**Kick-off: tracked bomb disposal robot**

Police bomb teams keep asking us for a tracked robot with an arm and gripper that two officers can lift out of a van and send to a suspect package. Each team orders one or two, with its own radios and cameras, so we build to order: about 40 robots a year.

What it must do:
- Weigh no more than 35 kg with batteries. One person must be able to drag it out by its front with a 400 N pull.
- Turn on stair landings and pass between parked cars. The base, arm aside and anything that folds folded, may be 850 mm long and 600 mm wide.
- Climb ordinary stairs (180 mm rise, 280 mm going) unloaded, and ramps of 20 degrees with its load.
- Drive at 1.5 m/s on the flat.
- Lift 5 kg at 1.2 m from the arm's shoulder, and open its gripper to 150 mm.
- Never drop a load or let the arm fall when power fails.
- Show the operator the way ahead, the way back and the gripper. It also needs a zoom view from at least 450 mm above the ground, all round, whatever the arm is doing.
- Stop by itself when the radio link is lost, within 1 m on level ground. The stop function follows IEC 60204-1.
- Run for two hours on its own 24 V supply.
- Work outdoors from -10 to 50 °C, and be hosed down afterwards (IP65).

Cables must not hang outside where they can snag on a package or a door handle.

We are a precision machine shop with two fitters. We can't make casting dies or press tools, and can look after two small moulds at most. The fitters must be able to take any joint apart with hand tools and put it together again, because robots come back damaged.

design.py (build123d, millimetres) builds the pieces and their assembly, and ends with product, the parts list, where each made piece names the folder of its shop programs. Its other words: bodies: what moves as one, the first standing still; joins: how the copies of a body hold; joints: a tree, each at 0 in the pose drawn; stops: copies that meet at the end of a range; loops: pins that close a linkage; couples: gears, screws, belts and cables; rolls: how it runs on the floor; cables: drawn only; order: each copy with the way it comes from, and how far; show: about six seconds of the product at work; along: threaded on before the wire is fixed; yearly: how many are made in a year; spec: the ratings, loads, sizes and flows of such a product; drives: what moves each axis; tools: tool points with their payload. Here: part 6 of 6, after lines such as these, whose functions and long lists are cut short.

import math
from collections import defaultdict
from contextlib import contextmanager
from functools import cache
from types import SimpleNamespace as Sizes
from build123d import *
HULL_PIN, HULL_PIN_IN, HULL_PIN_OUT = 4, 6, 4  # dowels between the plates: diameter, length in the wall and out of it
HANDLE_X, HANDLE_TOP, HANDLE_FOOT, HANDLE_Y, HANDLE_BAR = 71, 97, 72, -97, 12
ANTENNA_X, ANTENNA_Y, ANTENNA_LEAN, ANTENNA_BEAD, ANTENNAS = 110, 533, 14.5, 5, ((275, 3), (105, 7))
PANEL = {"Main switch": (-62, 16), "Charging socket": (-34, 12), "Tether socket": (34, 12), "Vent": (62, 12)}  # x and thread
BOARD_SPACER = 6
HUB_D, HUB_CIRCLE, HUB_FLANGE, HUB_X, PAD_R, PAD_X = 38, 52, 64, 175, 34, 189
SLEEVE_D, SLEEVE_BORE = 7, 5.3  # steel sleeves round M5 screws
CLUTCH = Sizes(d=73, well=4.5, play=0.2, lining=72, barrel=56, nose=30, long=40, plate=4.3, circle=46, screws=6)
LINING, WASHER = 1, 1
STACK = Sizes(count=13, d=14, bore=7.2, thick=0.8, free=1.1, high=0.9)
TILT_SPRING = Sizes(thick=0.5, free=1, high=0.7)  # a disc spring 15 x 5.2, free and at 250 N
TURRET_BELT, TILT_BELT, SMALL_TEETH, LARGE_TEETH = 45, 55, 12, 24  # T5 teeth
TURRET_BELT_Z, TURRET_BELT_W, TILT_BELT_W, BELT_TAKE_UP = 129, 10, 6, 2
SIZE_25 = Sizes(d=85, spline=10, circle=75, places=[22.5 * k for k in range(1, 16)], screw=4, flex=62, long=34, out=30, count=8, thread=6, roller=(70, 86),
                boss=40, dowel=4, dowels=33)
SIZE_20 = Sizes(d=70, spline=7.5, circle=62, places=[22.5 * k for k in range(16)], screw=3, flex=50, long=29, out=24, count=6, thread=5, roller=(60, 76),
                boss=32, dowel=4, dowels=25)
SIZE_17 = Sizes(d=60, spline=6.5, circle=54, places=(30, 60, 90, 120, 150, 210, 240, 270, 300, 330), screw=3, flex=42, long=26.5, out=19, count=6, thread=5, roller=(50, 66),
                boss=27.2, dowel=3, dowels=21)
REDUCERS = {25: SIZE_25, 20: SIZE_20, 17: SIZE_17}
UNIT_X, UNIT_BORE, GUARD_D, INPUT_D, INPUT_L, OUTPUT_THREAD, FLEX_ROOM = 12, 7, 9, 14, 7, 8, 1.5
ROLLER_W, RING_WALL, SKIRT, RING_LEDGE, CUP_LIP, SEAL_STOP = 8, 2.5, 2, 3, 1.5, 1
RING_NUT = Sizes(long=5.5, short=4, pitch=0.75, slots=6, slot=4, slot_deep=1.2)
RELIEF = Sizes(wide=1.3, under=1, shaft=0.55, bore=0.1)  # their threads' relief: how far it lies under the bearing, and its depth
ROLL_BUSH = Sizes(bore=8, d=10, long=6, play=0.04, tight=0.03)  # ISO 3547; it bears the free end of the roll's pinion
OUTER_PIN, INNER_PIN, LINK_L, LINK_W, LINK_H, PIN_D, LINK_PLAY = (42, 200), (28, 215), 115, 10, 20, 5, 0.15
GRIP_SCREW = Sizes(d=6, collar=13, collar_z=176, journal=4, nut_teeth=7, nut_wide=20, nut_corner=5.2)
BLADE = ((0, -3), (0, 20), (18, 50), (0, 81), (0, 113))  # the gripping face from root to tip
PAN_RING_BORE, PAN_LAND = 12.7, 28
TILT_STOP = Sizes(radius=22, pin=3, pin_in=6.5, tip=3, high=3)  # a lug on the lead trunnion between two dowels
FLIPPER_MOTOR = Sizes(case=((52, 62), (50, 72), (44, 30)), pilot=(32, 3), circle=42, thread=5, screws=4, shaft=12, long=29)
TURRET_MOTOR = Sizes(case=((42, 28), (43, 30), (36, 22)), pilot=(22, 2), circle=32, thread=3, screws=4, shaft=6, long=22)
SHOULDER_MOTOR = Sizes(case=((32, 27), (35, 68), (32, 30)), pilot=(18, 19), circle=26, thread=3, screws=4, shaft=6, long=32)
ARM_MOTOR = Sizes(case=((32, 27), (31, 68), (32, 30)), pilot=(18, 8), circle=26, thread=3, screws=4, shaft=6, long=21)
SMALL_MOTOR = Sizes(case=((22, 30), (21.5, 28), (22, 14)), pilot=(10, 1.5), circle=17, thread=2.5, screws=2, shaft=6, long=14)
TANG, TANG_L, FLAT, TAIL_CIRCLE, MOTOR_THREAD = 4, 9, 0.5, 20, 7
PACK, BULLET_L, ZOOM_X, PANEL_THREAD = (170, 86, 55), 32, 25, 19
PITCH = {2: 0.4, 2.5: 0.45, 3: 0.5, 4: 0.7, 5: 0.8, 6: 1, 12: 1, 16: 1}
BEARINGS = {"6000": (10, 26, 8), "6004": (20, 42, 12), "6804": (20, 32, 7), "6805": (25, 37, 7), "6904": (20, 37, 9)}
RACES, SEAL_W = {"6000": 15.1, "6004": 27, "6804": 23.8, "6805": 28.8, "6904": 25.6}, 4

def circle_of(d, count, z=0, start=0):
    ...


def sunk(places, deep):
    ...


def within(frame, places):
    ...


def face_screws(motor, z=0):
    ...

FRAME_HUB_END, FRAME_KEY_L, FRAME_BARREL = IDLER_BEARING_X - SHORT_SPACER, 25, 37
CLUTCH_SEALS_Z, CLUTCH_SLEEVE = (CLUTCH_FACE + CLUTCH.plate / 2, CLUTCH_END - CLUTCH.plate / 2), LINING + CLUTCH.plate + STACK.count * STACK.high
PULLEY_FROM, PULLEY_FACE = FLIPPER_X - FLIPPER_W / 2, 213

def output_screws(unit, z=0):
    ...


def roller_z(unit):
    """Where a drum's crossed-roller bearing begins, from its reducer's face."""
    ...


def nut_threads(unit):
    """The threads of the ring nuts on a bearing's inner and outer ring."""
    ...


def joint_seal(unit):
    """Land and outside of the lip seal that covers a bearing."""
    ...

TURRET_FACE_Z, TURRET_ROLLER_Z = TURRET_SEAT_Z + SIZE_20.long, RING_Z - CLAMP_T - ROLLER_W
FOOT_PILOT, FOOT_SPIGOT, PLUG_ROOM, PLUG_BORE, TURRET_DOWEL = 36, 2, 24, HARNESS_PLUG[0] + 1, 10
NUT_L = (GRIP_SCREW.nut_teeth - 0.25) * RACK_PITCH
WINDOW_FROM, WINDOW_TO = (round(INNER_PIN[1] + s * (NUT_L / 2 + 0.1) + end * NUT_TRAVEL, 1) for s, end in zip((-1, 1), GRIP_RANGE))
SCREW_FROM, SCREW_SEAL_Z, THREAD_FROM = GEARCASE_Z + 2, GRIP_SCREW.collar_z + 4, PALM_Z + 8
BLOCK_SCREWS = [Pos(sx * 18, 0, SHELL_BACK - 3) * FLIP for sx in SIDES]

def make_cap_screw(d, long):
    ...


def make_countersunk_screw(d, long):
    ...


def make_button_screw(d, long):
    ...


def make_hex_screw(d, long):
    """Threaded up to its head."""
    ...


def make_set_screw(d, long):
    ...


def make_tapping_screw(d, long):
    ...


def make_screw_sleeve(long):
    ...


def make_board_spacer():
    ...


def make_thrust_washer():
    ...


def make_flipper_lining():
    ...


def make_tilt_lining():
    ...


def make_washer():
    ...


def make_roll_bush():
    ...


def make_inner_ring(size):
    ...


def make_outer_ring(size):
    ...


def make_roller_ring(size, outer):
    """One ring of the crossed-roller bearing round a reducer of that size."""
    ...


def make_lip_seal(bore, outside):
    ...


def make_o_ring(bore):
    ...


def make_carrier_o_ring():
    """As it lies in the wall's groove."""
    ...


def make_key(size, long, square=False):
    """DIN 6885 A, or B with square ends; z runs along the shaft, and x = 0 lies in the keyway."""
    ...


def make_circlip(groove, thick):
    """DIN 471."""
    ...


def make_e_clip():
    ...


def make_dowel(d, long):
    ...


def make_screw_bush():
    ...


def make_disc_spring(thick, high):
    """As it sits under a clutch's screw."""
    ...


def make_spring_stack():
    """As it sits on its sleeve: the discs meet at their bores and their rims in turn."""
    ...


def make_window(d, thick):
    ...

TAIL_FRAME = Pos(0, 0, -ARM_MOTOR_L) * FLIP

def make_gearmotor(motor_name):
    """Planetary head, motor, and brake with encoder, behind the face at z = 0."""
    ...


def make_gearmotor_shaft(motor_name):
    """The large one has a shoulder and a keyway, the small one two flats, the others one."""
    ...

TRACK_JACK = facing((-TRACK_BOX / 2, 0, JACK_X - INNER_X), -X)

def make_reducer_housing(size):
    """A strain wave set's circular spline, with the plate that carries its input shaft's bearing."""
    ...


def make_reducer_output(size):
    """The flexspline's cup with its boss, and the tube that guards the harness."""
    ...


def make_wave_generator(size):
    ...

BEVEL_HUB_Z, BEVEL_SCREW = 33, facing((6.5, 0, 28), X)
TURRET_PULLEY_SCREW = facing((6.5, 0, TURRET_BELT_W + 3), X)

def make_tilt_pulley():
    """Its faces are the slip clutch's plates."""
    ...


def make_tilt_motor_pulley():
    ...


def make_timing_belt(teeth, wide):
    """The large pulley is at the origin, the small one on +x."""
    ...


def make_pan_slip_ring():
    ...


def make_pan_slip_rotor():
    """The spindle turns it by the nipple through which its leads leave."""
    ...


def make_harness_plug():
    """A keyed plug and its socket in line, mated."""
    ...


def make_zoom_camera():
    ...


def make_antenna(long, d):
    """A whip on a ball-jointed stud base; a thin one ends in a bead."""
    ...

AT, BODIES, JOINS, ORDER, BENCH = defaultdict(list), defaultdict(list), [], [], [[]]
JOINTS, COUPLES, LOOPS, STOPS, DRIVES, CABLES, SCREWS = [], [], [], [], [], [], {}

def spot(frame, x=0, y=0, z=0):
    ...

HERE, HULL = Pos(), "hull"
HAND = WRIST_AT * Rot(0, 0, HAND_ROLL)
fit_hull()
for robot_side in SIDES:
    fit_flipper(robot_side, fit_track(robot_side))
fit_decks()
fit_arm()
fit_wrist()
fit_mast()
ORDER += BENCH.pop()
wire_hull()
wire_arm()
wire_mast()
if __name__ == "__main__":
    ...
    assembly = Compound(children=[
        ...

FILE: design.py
        *[at * make_roll_bush() for at in AT["Roll bush"]],  # Roll bush
        *[at * make_circlip(19, 1.2) for at in AT["Circlip 20"]],  # Circlip 20
        *[at * make_gearmotor("small") for at in AT["Grip gearmotor"]],  # Grip gearmotor
        *[at * make_gearmotor_shaft("small") for at in AT["Grip gearmotor shaft"]],  # Grip gearmotor shaft
        *[at * make_gearmotor("small") for at in AT["Servo gearmotor"]],  # Servo gearmotor
        *[at * make_gearmotor_shaft("small") for at in AT["Servo gearmotor shaft"]],  # Servo gearmotor shaft
        *[at * make_dowel(3, LINK_H) for at in AT["Sector dowel"]],  # Sector dowel
        *[at * make_e_clip() for at in AT["E-clip"]],  # E-clip
        *[at * make_pan_slip_ring() for at in AT["Pan slip ring"]],  # Pan slip ring
        *[at * make_pan_slip_rotor() for at in AT["Pan slip ring rotor"]],  # Pan slip ring rotor
        *[at * make_tilt_motor_pulley() for at in AT["Tilt motor pulley"]],  # Tilt motor pulley
        *[at * make_window(38, 3) for at in AT["Lens window"]],  # Lens window
        *[at * make_zoom_camera() for at in AT["Zoom camera"]],  # Zoom camera
        *[at * make_outer_ring("6805") for at in AT["Bearing 6805 outer ring"]],  # Bearing 6805 outer ring
        *[at * make_inner_ring("6805") for at in AT["Bearing 6805 inner ring"]],  # Bearing 6805 inner ring
        *[at * make_tilt_pulley() for at in AT["Tilt pulley"]],  # Tilt pulley
        *[at * make_timing_belt(TILT_BELT, TILT_BELT_W) for at in AT["Tilt belt"]],  # Tilt belt
        *[at * make_circlip(23.9, 1.2) for at in AT["Circlip 25"]],  # Circlip 25
        *[at * make_antenna(*ANTENNAS[0]) for at in AT["Control antenna"]],  # Control antenna
        *[at * make_antenna(*ANTENNAS[1]) for at in AT["Video antenna"]],  # Video antenna
        *[at * make_dowel(HULL_PIN, HULL_PIN_IN + HULL_PIN_OUT) for at in AT["Hull dowel"]],  # Hull dowel
        *[at * make_dowel(TILT_STOP.pin, 10) for at in AT["Stop pin"]],  # Stop pin
        *[at * make_dowel(SIZE_25.dowel, 18) for at in AT["Output dowel 25"]],  # Output dowel 25
        *[at * make_dowel(SIZE_20.dowel, TURRET_DOWEL) for at in AT["Output dowel 20"]],  # Output dowel 20
        *[at * make_dowel(SIZE_17.dowel, 14) for at in AT["Output dowel 17"]],  # Output dowel 17
        *[at * make_outer_ring("6904") for at in AT["Bearing 6904 outer ring"]],  # Bearing 6904 outer ring
        *[at * make_inner_ring("6904") for at in AT["Bearing 6904 inner ring"]],  # Bearing 6904 inner ring
        *[at * make_carrier_o_ring() for at in AT["Carrier O-ring"]],  # Carrier O-ring
        *[at * make_screw_sleeve(CLUTCH_SLEEVE) for at in AT["Clutch sleeve"]],  # Clutch sleeve
        *[at * make_washer() for at in AT["Washer M5"]],  # Washer M5
        *[at * make_screw_sleeve(PAD_X - 5 - HUB_X) for at in AT["Rear wheel sleeve"]],  # Rear wheel sleeve

        *[at * make_screw_sleeve(PULLEY_FACE - HUB_X) for at in AT["Front wheel sleeve"]],  # Front wheel sleeve
        *[at * make_key(6, CLUTCH.long) for at in AT["Key 6x6x40"]],  # Key 6x6x40
        *[at * make_key(6, FRAME_KEY_L, True) for at in AT["Key 6x6x25"]],  # Key 6x6x25
        *[at * make_flipper_lining() for at in AT["Flipper lining"]],  # Flipper lining
        *[at * make_spring_stack() for at in AT["Flipper clutch spring"]],  # Flipper clutch spring
        *[at * make_tilt_lining() for at in AT["Tilt lining"]],  # Tilt lining
        *[at * make_disc_spring(TILT_SPRING.thick, TILT_SPRING.high) for at in AT["Tilt clutch spring"]],  # Tilt clutch spring
        *[at * make_board_spacer() for at in AT["Board spacer"]],  # Board spacer
        *[at * make_harness_plug() for at in AT["Harness plug"]],  # Harness plug
        *[at * make_gearmotor("shoulder") for at in AT["Shoulder gearmotor"]],  # Shoulder gearmotor
        *[at * make_gearmotor_shaft("shoulder") for at in AT["Shoulder gearmotor shaft"]],  # Shoulder gearmotor shaft
        *[at * make_reducer_housing(25) for at in AT["Reducer 25 housing"]],  # Reducer 25 housing
        *[at * make_reducer_output(25) for at in AT["Reducer 25 output"]],  # Reducer 25 output
        *[at * make_wave_generator(25) for at in AT["Reducer 25 wave generator"]],  # Reducer 25 wave generator
        *[at * make_roller_ring(25, True) for at in AT["Roller bearing 25 outer ring"]],  # Roller bearing 25 outer ring
        *[at * make_roller_ring(25, False) for at in AT["Roller bearing 25 inner ring"]],  # Roller bearing 25 inner ring
        *[at * make_roller_ring(20, True) for at in AT["Roller bearing 20 outer ring"]],  # Roller bearing 20 outer ring
        *[at * make_roller_ring(20, False) for at in AT["Roller bearing 20 inner ring"]],  # Roller bearing 20 inner ring
        *[at * make_roller_ring(17, True) for at in AT["Roller bearing 17 outer ring"]],  # Roller bearing 17 outer ring
        *[at * make_roller_ring(17, False) for at in AT["Roller bearing 17 inner ring"]],  # Roller bearing 17 inner ring
        *[at * make_o_ring(40) for at in AT["O-ring 40"]],  # O-ring 40
        *[at * make_o_ring(10) for at in AT["O-ring 10"]],  # O-ring 10
        *[at * make_o_ring(49) for at in AT["O-ring 49"]],  # O-ring 49
        *[at * make_o_ring(59) for at in AT["O-ring 59"]],  # O-ring 59
        *[at * make_o_ring(70) for at in AT["O-ring 70"]],  # O-ring 70
        *[at * make_screw_bush() for at in AT["Screw bush"]],  # Screw bush
        *[at * make_thrust_washer() for at in AT["Thrust washer"]],  # Thrust washer
        *[at * make_lip_seal(25, 32) for at in AT["Lip seal 25"]],  # Lip seal 25
        *[at * make_lip_seal(PAN_LAND, 37) for at in AT["Lip seal 28"]],  # Lip seal 28
        *[at * make_lip_seal(*joint_seal(SIZE_17)) for at in AT["Lip seal 55"]],  # Lip seal 55
        *[at * make_lip_seal(*joint_seal(SIZE_20)) for at in AT["Lip seal 65"]],  # Lip seal 65
        *[at * make_lip_seal(*joint_seal(SIZE_25)) for at in AT["Lip seal 75"]],  # Lip seal 75
        *[at * make_button_screw(3, 8) for at in AT["Button screw M3x8, locking patch"]],  # Button screw M3x8, locking patch
        *[at * make_button_screw(3, 8) for at in AT["Button screw M3x8, thread lock"]],  # Button screw M3x8, thread lock
        *[at * make_button_screw(4, 10) for at in AT["Button screw M4x10, thread lock"]],  # Button screw M4x10, thread lock
        *[at * make_button_screw(4, 12) for at in AT["Button screw M4x12, thread lock"]],  # Button screw M4x12, thread lock
        *[at * make_button_screw(4, 8) for at in AT["Button screw M4x8, thread lock"]],  # Button screw M4x8, thread lock
        *[at * make_button_screw(5, 12) for at in AT["Button screw M5x12, thread lock"]],  # Button screw M5x12, thread lock
        *[at * make_button_screw(5, 35) for at in AT["Button screw M5x35"]],  # Button screw M5x35
        *[at * make_cap_screw(2.5, 12) for at in AT["Cap screw M2.5x12, thread lock"]],  # Cap screw M2.5x12, thread lock
        *[at * make_cap_screw(3, 10) for at in AT["Cap screw M3x10, thread lock"]],  # Cap screw M3x10, thread lock
        *[at * make_cap_screw(3, 12) for at in AT["Cap screw M3x12, thread lock"]],  # Cap screw M3x12, thread lock
        *[at * make_cap_screw(3, 6) for at in AT["Cap screw M3x6, thread lock"]],  # Cap screw M3x6, thread lock
        *[at * make_cap_screw(3, 8) for at in AT["Cap screw M3x8, thread lock"]],  # Cap screw M3x8, thread lock
        *[at * make_cap_screw(4, 12) for at in AT["Cap screw M4x12, thread lock"]],  # Cap screw M4x12, thread lock
        *[at * make_cap_screw(4, 16) for at in AT["Cap screw M4x16, thread lock"]],  # Cap screw M4x16, thread lock
        *[at * make_cap_screw(4, 35) for at in AT["Cap screw M4x35, thread lock"]],  # Cap screw M4x35, thread lock
        *[at * make_cap_screw(4, 40) for at in AT["Cap screw M4x40, thread lock"]],  # Cap screw M4x40, thread lock
        *[at * make_cap_screw(5, 10) for at in AT["Cap screw M5x10, thread lock"]],  # Cap screw M5x10, thread lock
        *[at * make_cap_screw(5, 16) for at in AT["Cap screw M5x16, thread lock"]],  # Cap screw M5x16, thread lock
        *[at * make_cap_screw(5, 20) for at in AT["Cap screw M5x20, thread lock"]],  # Cap screw M5x20, thread lock
        *[at * make_cap_screw(5, 30) for at in AT["Cap screw M5x30, thread lock"]],  # Cap screw M5x30, thread lock
        *[at * make_cap_screw(5, 45) for at in AT["Cap screw M5x45, thread lock"]],  # Cap screw M5x45, thread lock
        *[at * make_hex_screw(5, 50) for at in AT["Hex screw M5x50"]],  # Hex screw M5x50
        *[at * make_cap_screw(5, 65) for at in AT["Cap screw M5x65, thread lock"]],  # Cap screw M5x65, thread lock
        *[at * make_cap_screw(6, 20) for at in AT["Cap screw M6x20, thread lock"]],  # Cap screw M6x20, thread lock
        *[at * make_countersunk_screw(2.5, 10) for at in AT["Countersunk screw M2.5x10, thread lock"]],  # Countersunk screw M2.5x10, thread lock
        *[at * make_countersunk_screw(2.5, 8) for at in AT["Countersunk screw M2.5x8, thread lock"]],  # Countersunk screw M2.5x8, thread lock
        *[at * make_countersunk_screw(3, 10) for at in AT["Countersunk screw M3x10, thread lock"]],  # Countersunk screw M3x10, thread lock
        *[at * make_countersunk_screw(3, 12) for at in AT["Countersunk screw M3x12"]],  # Countersunk screw M3x12
        *[at * make_countersunk_screw(3, 12) for at in AT["Countersunk screw M3x12, thread lock"]],  # Countersunk screw M3x12, thread lock
        *[at * make_countersunk_screw(3, 16) for at in AT["Countersunk screw M3x16, thread lock"]],  # Countersunk screw M3x16, thread lock
        *[at * make_countersunk_screw(3, 8) for at in AT["Countersunk screw M3x8, thread lock"]],  # Countersunk screw M3x8, thread lock
        *[at * make_countersunk_screw(4, 10) for at in AT["Countersunk screw M4x10, thread lock"]],  # Countersunk screw M4x10, thread lock
        *[at * make_countersunk_screw(4, 12) for at in AT["Countersunk screw M4x12, thread lock"]],  # Countersunk screw M4x12, thread lock
        *[at * make_countersunk_screw(4, 16) for at in AT["Countersunk screw M4x16, thread lock"]],  # Countersunk screw M4x16, thread lock
        *[at * make_countersunk_screw(4, 20) for at in AT["Countersunk screw M4x20, thread lock"]],  # Countersunk screw M4x20, thread lock
        *[at * make_countersunk_screw(5, 12) for at in AT["Countersunk screw M5x12, thread lock"]],  # Countersunk screw M5x12, thread lock
        *[at * make_countersunk_screw(5, 20) for at in AT["Countersunk screw M5x20, thread lock"]],  # Countersunk screw M5x20, thread lock
        *[at * make_countersunk_screw(6, 16) for at in AT["Countersunk screw M6x16, thread lock"]],  # Countersunk screw M6x16, thread lock
        *[at * make_set_screw(3, 3) for at in AT["Set screw M3x3, thread lock"]],  # Set screw M3x3, thread lock
        *[at * make_set_screw(3, 4) for at in AT["Set screw M3x4, thread lock"]],  # Set screw M3x4, thread lock
        *[at * make_set_screw(3, 5) for at in AT["Set screw M3x5, thread lock"]],  # Set screw M3x5, thread lock
        *[at * make_set_screw(5, 5) for at in AT["Set screw M5x5, thread lock"]],  # Set screw M5x5, thread lock
        *[at * make_tapping_screw(2.2, 6.5) for at in AT["Tapping screw 2.2x6.5"]],  # Tapping screw 2.2x6.5
    ])

TAN, BRIGHT, WHITE = "#cdb08a paint", "aluminium", "#f0eee6 plastic"
ALUMINIUM = "aluminium 6061-T6"
MADE = {
    (ALUMINIUM, TAN): "Left wall, Right wall, Nose, Handle, Tail plate, Floor, Nose deck, Rear deck, Tail bracket, Battery box, Battery door, Turret ring, Turret clamp, Turret plate, Pedestal, "
                      "Pedestal cap, Elbow cap, Wrist cap, Shoulder drum, Elbow drum, Wrist drum, Shoulder ring, Drum ring, Shoulder cover, Drum cover, Upper arm tube, Forearm tube, "
                      "Elbow knuckle, Wrist knuckle, Wrist sleeve, Wrist nose, Mast foot, Mast tube, Mast head, Pan collar, Yoke, Belt cover, Lead cover, Camera shell, Camera back",
    (ALUMINIUM, BRIGHT): "Cross beam, Skid beam, Axle carrier, Shaft cover, Rear hub, End cap, Front hub, Flipper motor mount, Idler hub, Flipper frame, Tip housing, Tip hub, Turret motor plate, "
                         "Slip ring bridge, Shoulder plug, Large plug, Small plug, Carrier link, Wrist motor plate, Pan spindle, Drive trunnion, Lead trunnion, Lens bezel",
    (ALUMINIUM, "#1c1d22 anodised"): "Camera bezel, Palm",
    ("aluminium 7075-T6", BRIGHT): "Clutch hub, Clutch plate, Frame hub, Drum cup, Shoulder gland, Drum gland, Outer link, Inner link, Finger",
    ("aluminium 7075-T6", TAN): "Shoulder cup, Roll spindle",
    ("stainless steel 303", "stainless steel"): "Rear axle, Short spacer, Long spacer, Tip axle, Pivot pin, Turret nut, Shoulder nut, Drum nut",
    ("stainless steel 304", "stainless steel"): "Tilt clutch plate",
    ("stainless steel 420", "stainless steel"): "Flipper shaft, Grip screw",
    ("alloy steel 42CrMo4", "nickel"): "Finger sector",
    ("alloy steel 42CrMo4", "blackened steel"): "Flipper gear, Flipper pinion, Roll gear, Roll pinion",
    ("phosphor bronze", "bronze"): "Rack nut",
    ("PA6", WHITE): "Main wheel",
    ("PA12", WHITE): "Flipper pulley, Flipper idler, Board carrier",
    ("acetal (POM)", WHITE): "Tip wheel, Flipper rail, Slide rail, Skid rail",
    ("rubber EPDM", "black rubber"): "Finger pad",
    ("foam", "black rubber"): "Battery pad, Deck gasket",  # closed-cell EPDM sponge
    ("FR4", "green plastic"): "Power board, Joint board",
}


def bought(name, grams, material="steel", finish=None, threads=(), **more):
    return {"bought": name, "grams": grams, "material": material, "finish": finish or material, "threads": list(threads), **more}


def thread_list(d, deep, places, male=False):
    return [{"male": male, "d": d, "pitch": PITCH[d], "from": spot(at), "to": spot(at, z=-deep)} for at in places]


def gearmotor_parts(piece, motor, name, grams, case=()):
    threads = thread_list(motor.thread, MOTOR_THREAD + 1, face_screws(motor)) + list(case)
    return {f"{piece} gearmotor": bought(name, grams, "steel", "black paint", threads), f"{piece} gearmotor shaft": bought(name, round(0.0062 * motor.shaft**2 * (motor.long + 8)))}


def reducer_parts(size, ratio, grams):
    """A component set has no case and no output bearing: the drum and its crossed-roller bearing are those."""
    unit, name = REDUCERS[size], f"hollow strain wave reducer size {size}, {ratio}:1, high-torque component set with input bearing plate"
    return {f"Reducer {size} housing": bought(name, round(0.45 * grams)), f"Reducer {size} wave generator": bought(name, round(0.3 * grams)),
            f"Reducer {size} output": bought(name, round(0.25 * grams), threads=thread_list(unit.thread, OUTPUT_THREAD, output_screws(unit, unit.long)))}


def roller_parts(size, grams):
    bore, outside = REDUCERS[size].roller
    name = f"sealed crossed-roller bearing {bore} x {outside} x {ROLLER_W}, full complement, normal clearance"  # which its tight seats take up
    return {f"Roller bearing {size} {part} ring": bought(name, grams / 2) for part in ("inner", "outer")}


def ring_threads(d, nut, long, mate, face, way=1, male_nut=False):
    """Lists the thread of a ring nut and of its mate, on which the bearing's face lies at face; each runs from its mouth inward."""
    for piece, male, ends in ((nut, male_nut, (long, 0)), (mate, not male_nut, (face + way * long, face + way * (RELIEF.wide - RELIEF.under)))):
        PIECES[piece]["threads"] = [{"male": male, "d": d, "pitch": RING_NUT.pitch, "from": spot(HERE, z=ends[0]), "to": spot(HERE, z=ends[1])}]


def panel_part(piece, name, grams):
    return {piece: bought(name, grams, "stainless steel 304", "stainless steel", thread_list(PANEL[piece][1], PANEL_THREAD, [HERE], True))}


TAIL_THREADS = thread_list(3, MOTOR_THREAD + 1, within(TAIL_FRAME, circle_of(TAIL_CIRCLE, 2)))
TRACK_MOTOR = "brushless gear motor 24 V 250 W, sealed bevel-planetary gearbox 18:1 with hollow output 9 N m, encoder, brake 1 N m"
TURRET_RING, PAN_RING = "capsule slip ring, 14 circuits, 8 x 10 A and screened video", "through-bore slip ring 12.7 mm, 12 circuits 2 A and screened video"
PIECES = {name: {"folder": name.lower().replace(" ", "_"), "material": material, "finish": finish} for (material, finish), names in MADE.items() for name in names.split(", ")}
PIECES |= {piece: {"bought": name, "material": "steel", "finish": "zinc flake steel"} for piece, name in SCREWS.items()}  # cap screws 12.9, the others 10.9; under M5 the coat is zinc-nickel
PIECES |= {f"Bearing {size} {part} ring": {"bought": f"BEARING {size}"} for size in BEARINGS for part in ("inner", "outer") if size != "6904"}
PIECES |= {f"Bearing 6904 {part} ring": bought("sealed ball bearing 6904, 20 x 37 x 9", grams) for part, grams in (("inner", 14), ("outer", 23))}
PIECES["Grip screw"]["threads"] = thread_list(GRIP_SCREW.d, WINDOW_TO - 0.3 - THREAD_FROM, [Pos(0, 0, WINDOW_TO - 0.3)], True)
PIECES["Rack nut"]["threads"] = thread_list(GRIP_SCREW.d, NUT_L, [Pos(0, 0, NUT_L / 2)])
ring_threads(nut_threads(SIZE_20)[0], "Turret nut", RING_NUT.short, "Turret plate", TURRET_ROLLER_Z - TURRET_FACE_Z, -1)
for joint_kind, joint_unit in (("Shoulder", SIZE_25), ("Drum", SIZE_17)):
    ring_threads(nut_threads(joint_unit)[0], f"{joint_kind} nut", RING_NUT.long, f"{joint_kind} cup", roller_z(joint_unit) + ROLLER_W)
    ring_threads(nut_threads(joint_unit)[1], f"{joint_kind} gland", RING_NUT.long, f"{joint_kind} ring", roller_z(joint_unit) + ROLLER_W, male_nut=True)
PIECES |= {f"Key {size}x{size}x{long}": bought(f"parallel key DIN 6885 {form} {size} x {size} x {long}", round(size**2 * long / 130, 1))
           for form, size, long in (("A", 4, 10), ("A", 4, 20), ("A", 5, 16), ("B", 6, FRAME_KEY_L), ("A", 6, CLUTCH.long))}
PIECES |= {
    "Lock nut M3": {"bought": "ISO10511 M3"}, "Lock nut M5": {"bought": "ISO7040 M5"}, "Panel nut M12": {"bought": "ISO4035 M12x1"}, "Panel nut M16": {"bought": "ISO4035 M16x1"},
    "E-clip": {"bought": "DIN6799 4"}, "Washer M5": {"bought": "ISO7089 M5"}, "Mount dowel": {"bought": "ISO2338 6x16"},
    **{piece: {"bought": f"ISO2338 {size}", "material": "stainless steel 303", "finish": "stainless steel"} for piece, size in (("Sector dowel", "3x20"), ("Stop pin", "3x10"), ("Hull dowel", "4x10"))},
    **{f"O-ring {bore}": {"bought": f"ORING {bore}x1.5"} for bore in (10, 40, 49, 59, 70)},
    # The screws carry the peak torque by friction. Should a blow make them slip, a pair of dowels bears it with 5.2, 3.6 and 3.3 kN each: under half of what shears it
    **{f"Output dowel {size}": bought(f"hardened dowel pin ISO 8734 {d} x {long}", round(d**2 * long / 162, 1)) for size, d, long in ((25, 4, 18), (20, 4, TURRET_DOWEL), (17, 3, 14))},
    "Carrier O-ring": bought("O-ring 72 x 2, NBR 70", 0.9, "rubber NBR", "black rubber"),
    **{piece: bought(f"spacer sleeve {SLEEVE_BORE} x {SLEEVE_D} x {long:g}", round(0.13 * long, 1), "stainless steel 304", "stainless steel")
       for piece, long in (("Clutch sleeve", CLUTCH_SLEEVE), ("Rear wheel sleeve", PAD_X - 5 - HUB_X), ("Front wheel sleeve", PULLEY_FACE - HUB_X))},
    "Board spacer": bought(f"insulating spacer 3.2 x 6 x {BOARD_SPACER}", 0.2, "PA6-GF30", "black plastic"),
    # A belt maker winds their cords under tension on his toothed mandrels, and vulcanises the cleats on
    "Main track": bought("endless timing belt T20 1400 x 67, wound aramid cords, with 35 cleats", 745, "rubber EPDM", "black rubber"),
    "Flipper belt": bought("endless timing belt T10 930 x 54, wound aramid cords, with tracking guide and 24 cleats", 230, "rubber EPDM", "black rubber"),
    "Flipper lining": bought(f"friction lining ring {CLUTCH.barrel + 0.4} x {CLUTCH.lining} x {LINING}, dry, coefficient 0.37", 3.7, "phenolic laminate", "#4a3b2a plastic"),
    "Tilt lining": bought("friction lining ring 9.2 x 20 x 1, dry, coefficient 0.37", 0.5, "phenolic laminate", "#4a3b2a plastic"),
    "Roll washer": bought("shim ring DIN 988 20 x 26 x 1", 1.7),
    **{f"Cable sleeve {long}": bought(f"rubber cable sleeve 6 x 8 x {long}", round(long / 38, 1), "rubber EPDM", "black rubber") for long in (7, 10, 13, 20)},
    "Stop washer": bought("spacer washer 4.3 x 7 x 1", 0.2, "stainless steel 304", "stainless steel"),
    "Sealing washer": bought("bonded sealing washer M5, 10 x 1", 0.4, "stainless steel 304", "stainless steel"),
    "Circlip 15": bought("circlip DIN 471 15 x 1", 0.7, "stainless steel 301", "stainless steel", flexible=True),
    "Circlip 20": bought("circlip DIN 471 20 x 1.2", 1.3, "spring steel", "blackened steel", flexible=True),
    "Circlip 25": bought("circlip DIN 471 25 x 1.2", 1.9, "spring steel", "blackened steel", flexible=True),
    "Lip seal 20": bought("radial shaft seal G 20 x 28 x 4", 2, "rubber NBR", "black rubber"),
    "Lip seal 24": bought("radial shaft seal G 24 x 32 x 4", 2.5, "rubber NBR", "black rubber"),
    "Lip seal 25": bought("radial shaft seal G 25 x 32 x 4", 2.2, "rubber NBR", "black rubber"),
    "Lip seal 28": bought("radial shaft seal G 28 x 37 x 4", 3, "rubber NBR", "black rubber"),
    **{f"Lip seal {land}": bought(f"radial shaft seal {land} x {outside} x {SEAL_W}", round(land / 10), "rubber NBR", "black rubber") for land, outside in map(joint_seal, REDUCERS.values())},
    "Screw bush": bought("flanged bronze bush 6 x 8 x 7", 1.8, "sintered bronze", "bronze"),
    "Roll bush": bought(f"wrapped plain bush ISO 3547, {ROLL_BUSH.bore} x {ROLL_BUSH.d} x {ROLL_BUSH.long}, bronze with a PTFE lining", 1.3, "phosphor bronze", "bronze"),
    "Thrust washer": bought("bronze thrust washer 10.2 x 12.8 x 1", 0.4, "sintered bronze", "bronze"),
    "Flipper clutch spring": bought(f"stack of {STACK.count} disc springs DIN 2093 A {STACK.d} x {STACK.bore} x {STACK.thick} in series, free height {STACK.count * STACK.free:.1f}", 9.2,
                                    "spring steel", "blackened steel"),
    "Tilt clutch spring": bought(f"disc spring 15 x 5.2 x {TILT_SPRING.thick}, free height {TILT_SPRING.free}", 0.6, "spring steel", "blackened steel"),
    "Bezel window": bought("toughened glass window 22 x 2", 2, "glass", "clear"),
    "Wrist window": bought("toughened glass window 18 x 2", 1.3, "glass", "clear"),
    "Lens window": bought("toughened glass window 38 x 3", 8.5, "glass", "clear"),
    "Track gearmotor": bought(TRACK_MOTOR, 1500, "aluminium", "black paint", thread_list(5, 14, [TRACK_JACK])),
    "Track gearmotor quill": bought(TRACK_MOTOR, 80),
    **gearmotor_parts("Flipper", FLIPPER_MOTOR, "brushless gear motor 24 V 150 W, planetary 319:1, output 30 N m, 45 N m peak, multi-turn absolute encoder, brake 0.4 N m", 1450),
    **gearmotor_parts("Turret", TURRET_MOTOR, "DC gear motor 24 V 40 W with suppression, planetary 4.3:1, multi-turn absolute encoder, brake 0.1 N m", 480),
    **gearmotor_parts("Shoulder", SHOULDER_MOTOR, "DC gear motor 24 V 90 W with suppression, planetary 7:1, multi-turn absolute encoder, brake 0.15 N m", 520, TAIL_THREADS),
    **gearmotor_parts("Arm", ARM_MOTOR, "DC gear motor 24 V 60 W with suppression, planetary 5.8:1, multi-turn absolute encoder, brake 0.15 N m", 430, TAIL_THREADS),
    **gearmotor_parts("Servo", SMALL_MOTOR, "brushless servo gear motor 24 V 15 W, planetary 370:1, multi-turn absolute encoder, CAN driver built in", 150),
    **gearmotor_parts("Grip", SMALL_MOTOR, "brushless servo gear motor 24 V 40 W, planetary 35:1, multi-turn absolute encoder, CAN driver built in", 150),
    # The sets bear a mean torque of 140, 64 and 51 N m, and repeated peaks of 229, 120 and 70
    **reducer_parts(25, 160, 440), **reducer_parts(20, 160, 300), **reducer_parts(17, 120, 170),
    **roller_parts(25, 100), **roller_parts(20, 90), **roller_parts(17, 80),
    "Harness plug": bought("keyed in-line plug and socket 15 mm, 14 poles, 8 x 8 A", 16, "PBT-GF30", "black plastic"),
    # Stock gears and pulleys, which their supplier bores and gives a flat or a set screw
    "Bevel pinion": bought("straight bevel gear module 1, 15 teeth, hardened", 19, threads=thread_list(3, 3.5, [BEVEL_SCREW])),
    "Bevel wheel": bought("straight bevel gear module 1, 30 teeth, hardened", 15),
    "Turret pulley": bought("timing pulley T5, 24 teeth, for 10 mm belt", 27, "aluminium"),
    "Turret motor pulley": bought("timing pulley T5, 12 teeth, for 10 mm belt", 8, "aluminium", threads=thread_list(3, 3.5, [TURRET_PULLEY_SCREW])),
    "Tilt pulley": bought("timing pulley T5, 24 teeth, for 6 mm belt", 17, "aluminium"),
    "Tilt motor pulley": bought("timing pulley T5, 12 teeth, for 6 mm belt", 5, "aluminium"),
    "Turret belt": bought("timing belt T5 225 x 10, steel cords", 5, "TPU", "black rubber"),
    "Tilt belt": bought("timing belt T5 275 x 6, steel cords", 4, "TPU", "black rubber"),
    "Turret slip ring": bought(TURRET_RING, 38, "PBT-GF30", "black plastic"),
    "Turret slip ring rotor": bought(TURRET_RING, 8, "PBT-GF30", "black plastic"),
    "Pan slip ring": bought(PAN_RING, 30, "PBT-GF30", "black plastic"),
    "Pan slip ring rotor": bought(PAN_RING, 15, "PBT-GF30", "black plastic"),
    "Servo drive": bought("brushless servo drive 24 V, 15 A, 30 A peak, CAN, with brake output", 130, "aluminium", "black paint"),
    "Controller": bought("real-time controller 5 V 5 W with inertial sensor, CAN, serial port, video switch and link watchdog", 180, "aluminium"),
    "Contactor": bought("DC contactor 80 A, coil 24 V 2 W", 70, "PBT-GF30", "black plastic"),
    "Shunt regulator": bought("braking shunt regulator 31 V with its resistor, 100 W on a metal floor, 500 W peak", 70, "aluminium", "black paint"),
    "Control radio": bought("data radio 12 V 3 W with coaxial socket for an outside antenna", 70, "aluminium"),
    "Video transmitter": bought("video transmitter 12 V 6 W with coaxial socket for an outside antenna", 80, "aluminium"),
    "Battery pack": bought("sealed lithium-ion battery pack 25.2 V 7.8 Ah with protection, thermistor and pull strap", 1200, "ABS", "black plastic"),
    "Battery socket": bought("sealed blind-mate socket 16 mm, 2 poles, 30 A", 8, "PBT-GF30", "black plastic"),
    "Bullet camera": bought("bullet camera 19 mm, 12 V 1 W", 22, "aluminium", "black paint"),
    "Zoom camera": bought("zoom block camera 18x, 12 V 3 W", 230, "steel", "black paint", thread_list(3, 7, sunk(BLOCK_SCREWS, 3))),
    "Control antenna": bought("whip antenna 275 mm on a stud base", 35, "TPU", "black rubber", thread_list(12, 8, [HERE], True)),
    "Video antenna": bought("whip antenna 105 mm on a stud base", 25, "TPU", "black rubber", thread_list(12, 8, [HERE], True)),
    **panel_part("Main switch", "sealed latching main switch 16 mm, 36 V 5 A", 20),
    **panel_part("Charging socket", "sealed charging socket M12, 4 A, with cap", 14),
    **panel_part("Tether socket", "sealed tether socket M12, 8 poles, with cap", 14),
    **panel_part("Vent", "membrane vent M12, IP67", 8),
}

product = {
    "name": "Tracked bomb disposal robot",
    "yearly": 40,
    "pieces": PIECES,
    "bodies": BODIES,
    # Liquid gasket closes the fixed seams of the hull's plates, covers, rings and sleeves, and potting the tail's leads; neither is listed
    "joins": JOINS,
    "joints": JOINTS,
    "couples": COUPLES,
    "loops": LOOPS,
    "stops": STOPS,
    "drives": DRIVES,
    "rolls": {"along": [0, -1, 0], "wheels": [["left rear wheel", "Main wheel-1"], ["right rear wheel", "Main wheel-3"]]},
    # The drives hold 5 kg at any reach. The narrow base does not, so the controller weighs the load by the shoulder's current, and limits reach and turret to this chart:
    #   flippers down, within 60 degrees of ahead: 5 kg at full reach; flippers down, further round: 5 kg to 1 m, 3 kg at full reach; flippers up: 5 kg to 0.6 m.
    # It speeds up and slows down at half of what would lift a wheel, 0.2 g at most. With a load it also keeps to the speed from which even locked tracks can't tip the robot:
    #   0.5 m/s with 5 kg carried low, and 0.2 m/s in the chart's worst pose.
    # The chart is for level ground. On slopes and over crests 5 kg ride low and within 0.47 m of the turret: the centre of mass then lies 100 behind the front axle,
    #   and the robot stands to 24 degrees. Held out 0.8 m with the flippers up, they leave it 32 and 8 degrees.
    "tools": [{"on": "Palm-1", "at": spot(HAND, z=INNER_PIN[1] + LINK_L + BLADE[2][1]), "payload_kg": 5}],
    # Supply: two packs of 25.2 V 7.8 Ah, each behind its own protection, a 30 A fuse and an ideal diode on the power board, so a full pack may be plugged in beside a
    #   flat one, and an empty bay is dead. The charger reaches each through a diode of its own. A shunt regulator on the drive rail takes what the motors give back.
    # Drive rail, 24 V 41 A with every motor at its rated power, and 75 A for seconds, to which the controller limits the drives' sum; to half of that while the packs'
    #   voltages show that only one conducts. It is precharged, switched by the contactor on leads of 10 mm2 and terminals of 85 A, and sensed. On it hang the servo
    #   drives of both tracks and the flippers, each with one cable to its motor, encoder and brake; and, behind a 15 A fuse, the arm's harness through the turret's
    #   slip ring. On the harness hang four joint boards (turret, shoulder, elbow, wrist: 4.9 A bridge, brake output, encoder input, 3.3 V converter) and the roll and
    #   grip motors, which have their drivers built in. Its cores: four each way for the motors (3.3 A each, 5.5 A at peak), CAN, and the wrist camera's own 12 V,
    #   return and screened video.
    # Logic rail, 24 V 3 A, by diodes from either pack, through a 5 A fuse of its own and the main switch: the contactor's coil, the pan and tilt motors, and both
    #   converters. 12 V 2 A feeds the four cameras and both radios; 5 V 2 A feeds the controller. The mast's harness also has the zoom camera's serial pair and screened video.
    # Stop, category 1 of IEC 60204-1: at the console's stop button, or the loss of the link, the drives ramp down, from full speed in 0.9 s; without the controller's
    #   heartbeat they do so by themselves. A timer on the power board drops the contactor after 1.5 s. Only then do the brakes fall in; the screw holds the grip, and
    #   cameras and radios stay live. After a clutch has slipped, the tilt finds its zero again at a stop pin, and the flippers on the ground.
    "cables": CABLES,
    "order": ORDER,
    "show": [
        {"move": {"roll": 500, "flippers": 43, "pan": 25, "tilt": -15}, "seconds": 1.2},
        {"move": {"shoulder": 27, "elbow": -8, "wrist": -15, "turret": 10, "wrist roll": 12, "grip": 22}, "seconds": 1.5},
        {"move": {"grip": -10}, "seconds": 0.7},
        {"move": {"shoulder": -15, "elbow": -35, "wrist": 15, "turret": -50, "wrist roll": 100, "pan": -40, "tilt": 25}, "seconds": 1.8},
        {"move": {"roll": 0, "flippers": -10, "elbow": 10, "wrist": -30}, "seconds": 1.3},
    ],
    "spec": {"grams": 35000, "volts": 24, "ip": 65, "run_hours": 2, "use": "vehicle, outdoor", "celsius": [-10, 50],
             "loads": [{"on": "Handle-1", "newtons": 400, "way": [0, -1, 0], "at": [0, HANDLE_Y + HANDLE_BAR / 2, HANDLE_TOP - HANDLE_BAR / 2]}]},
}
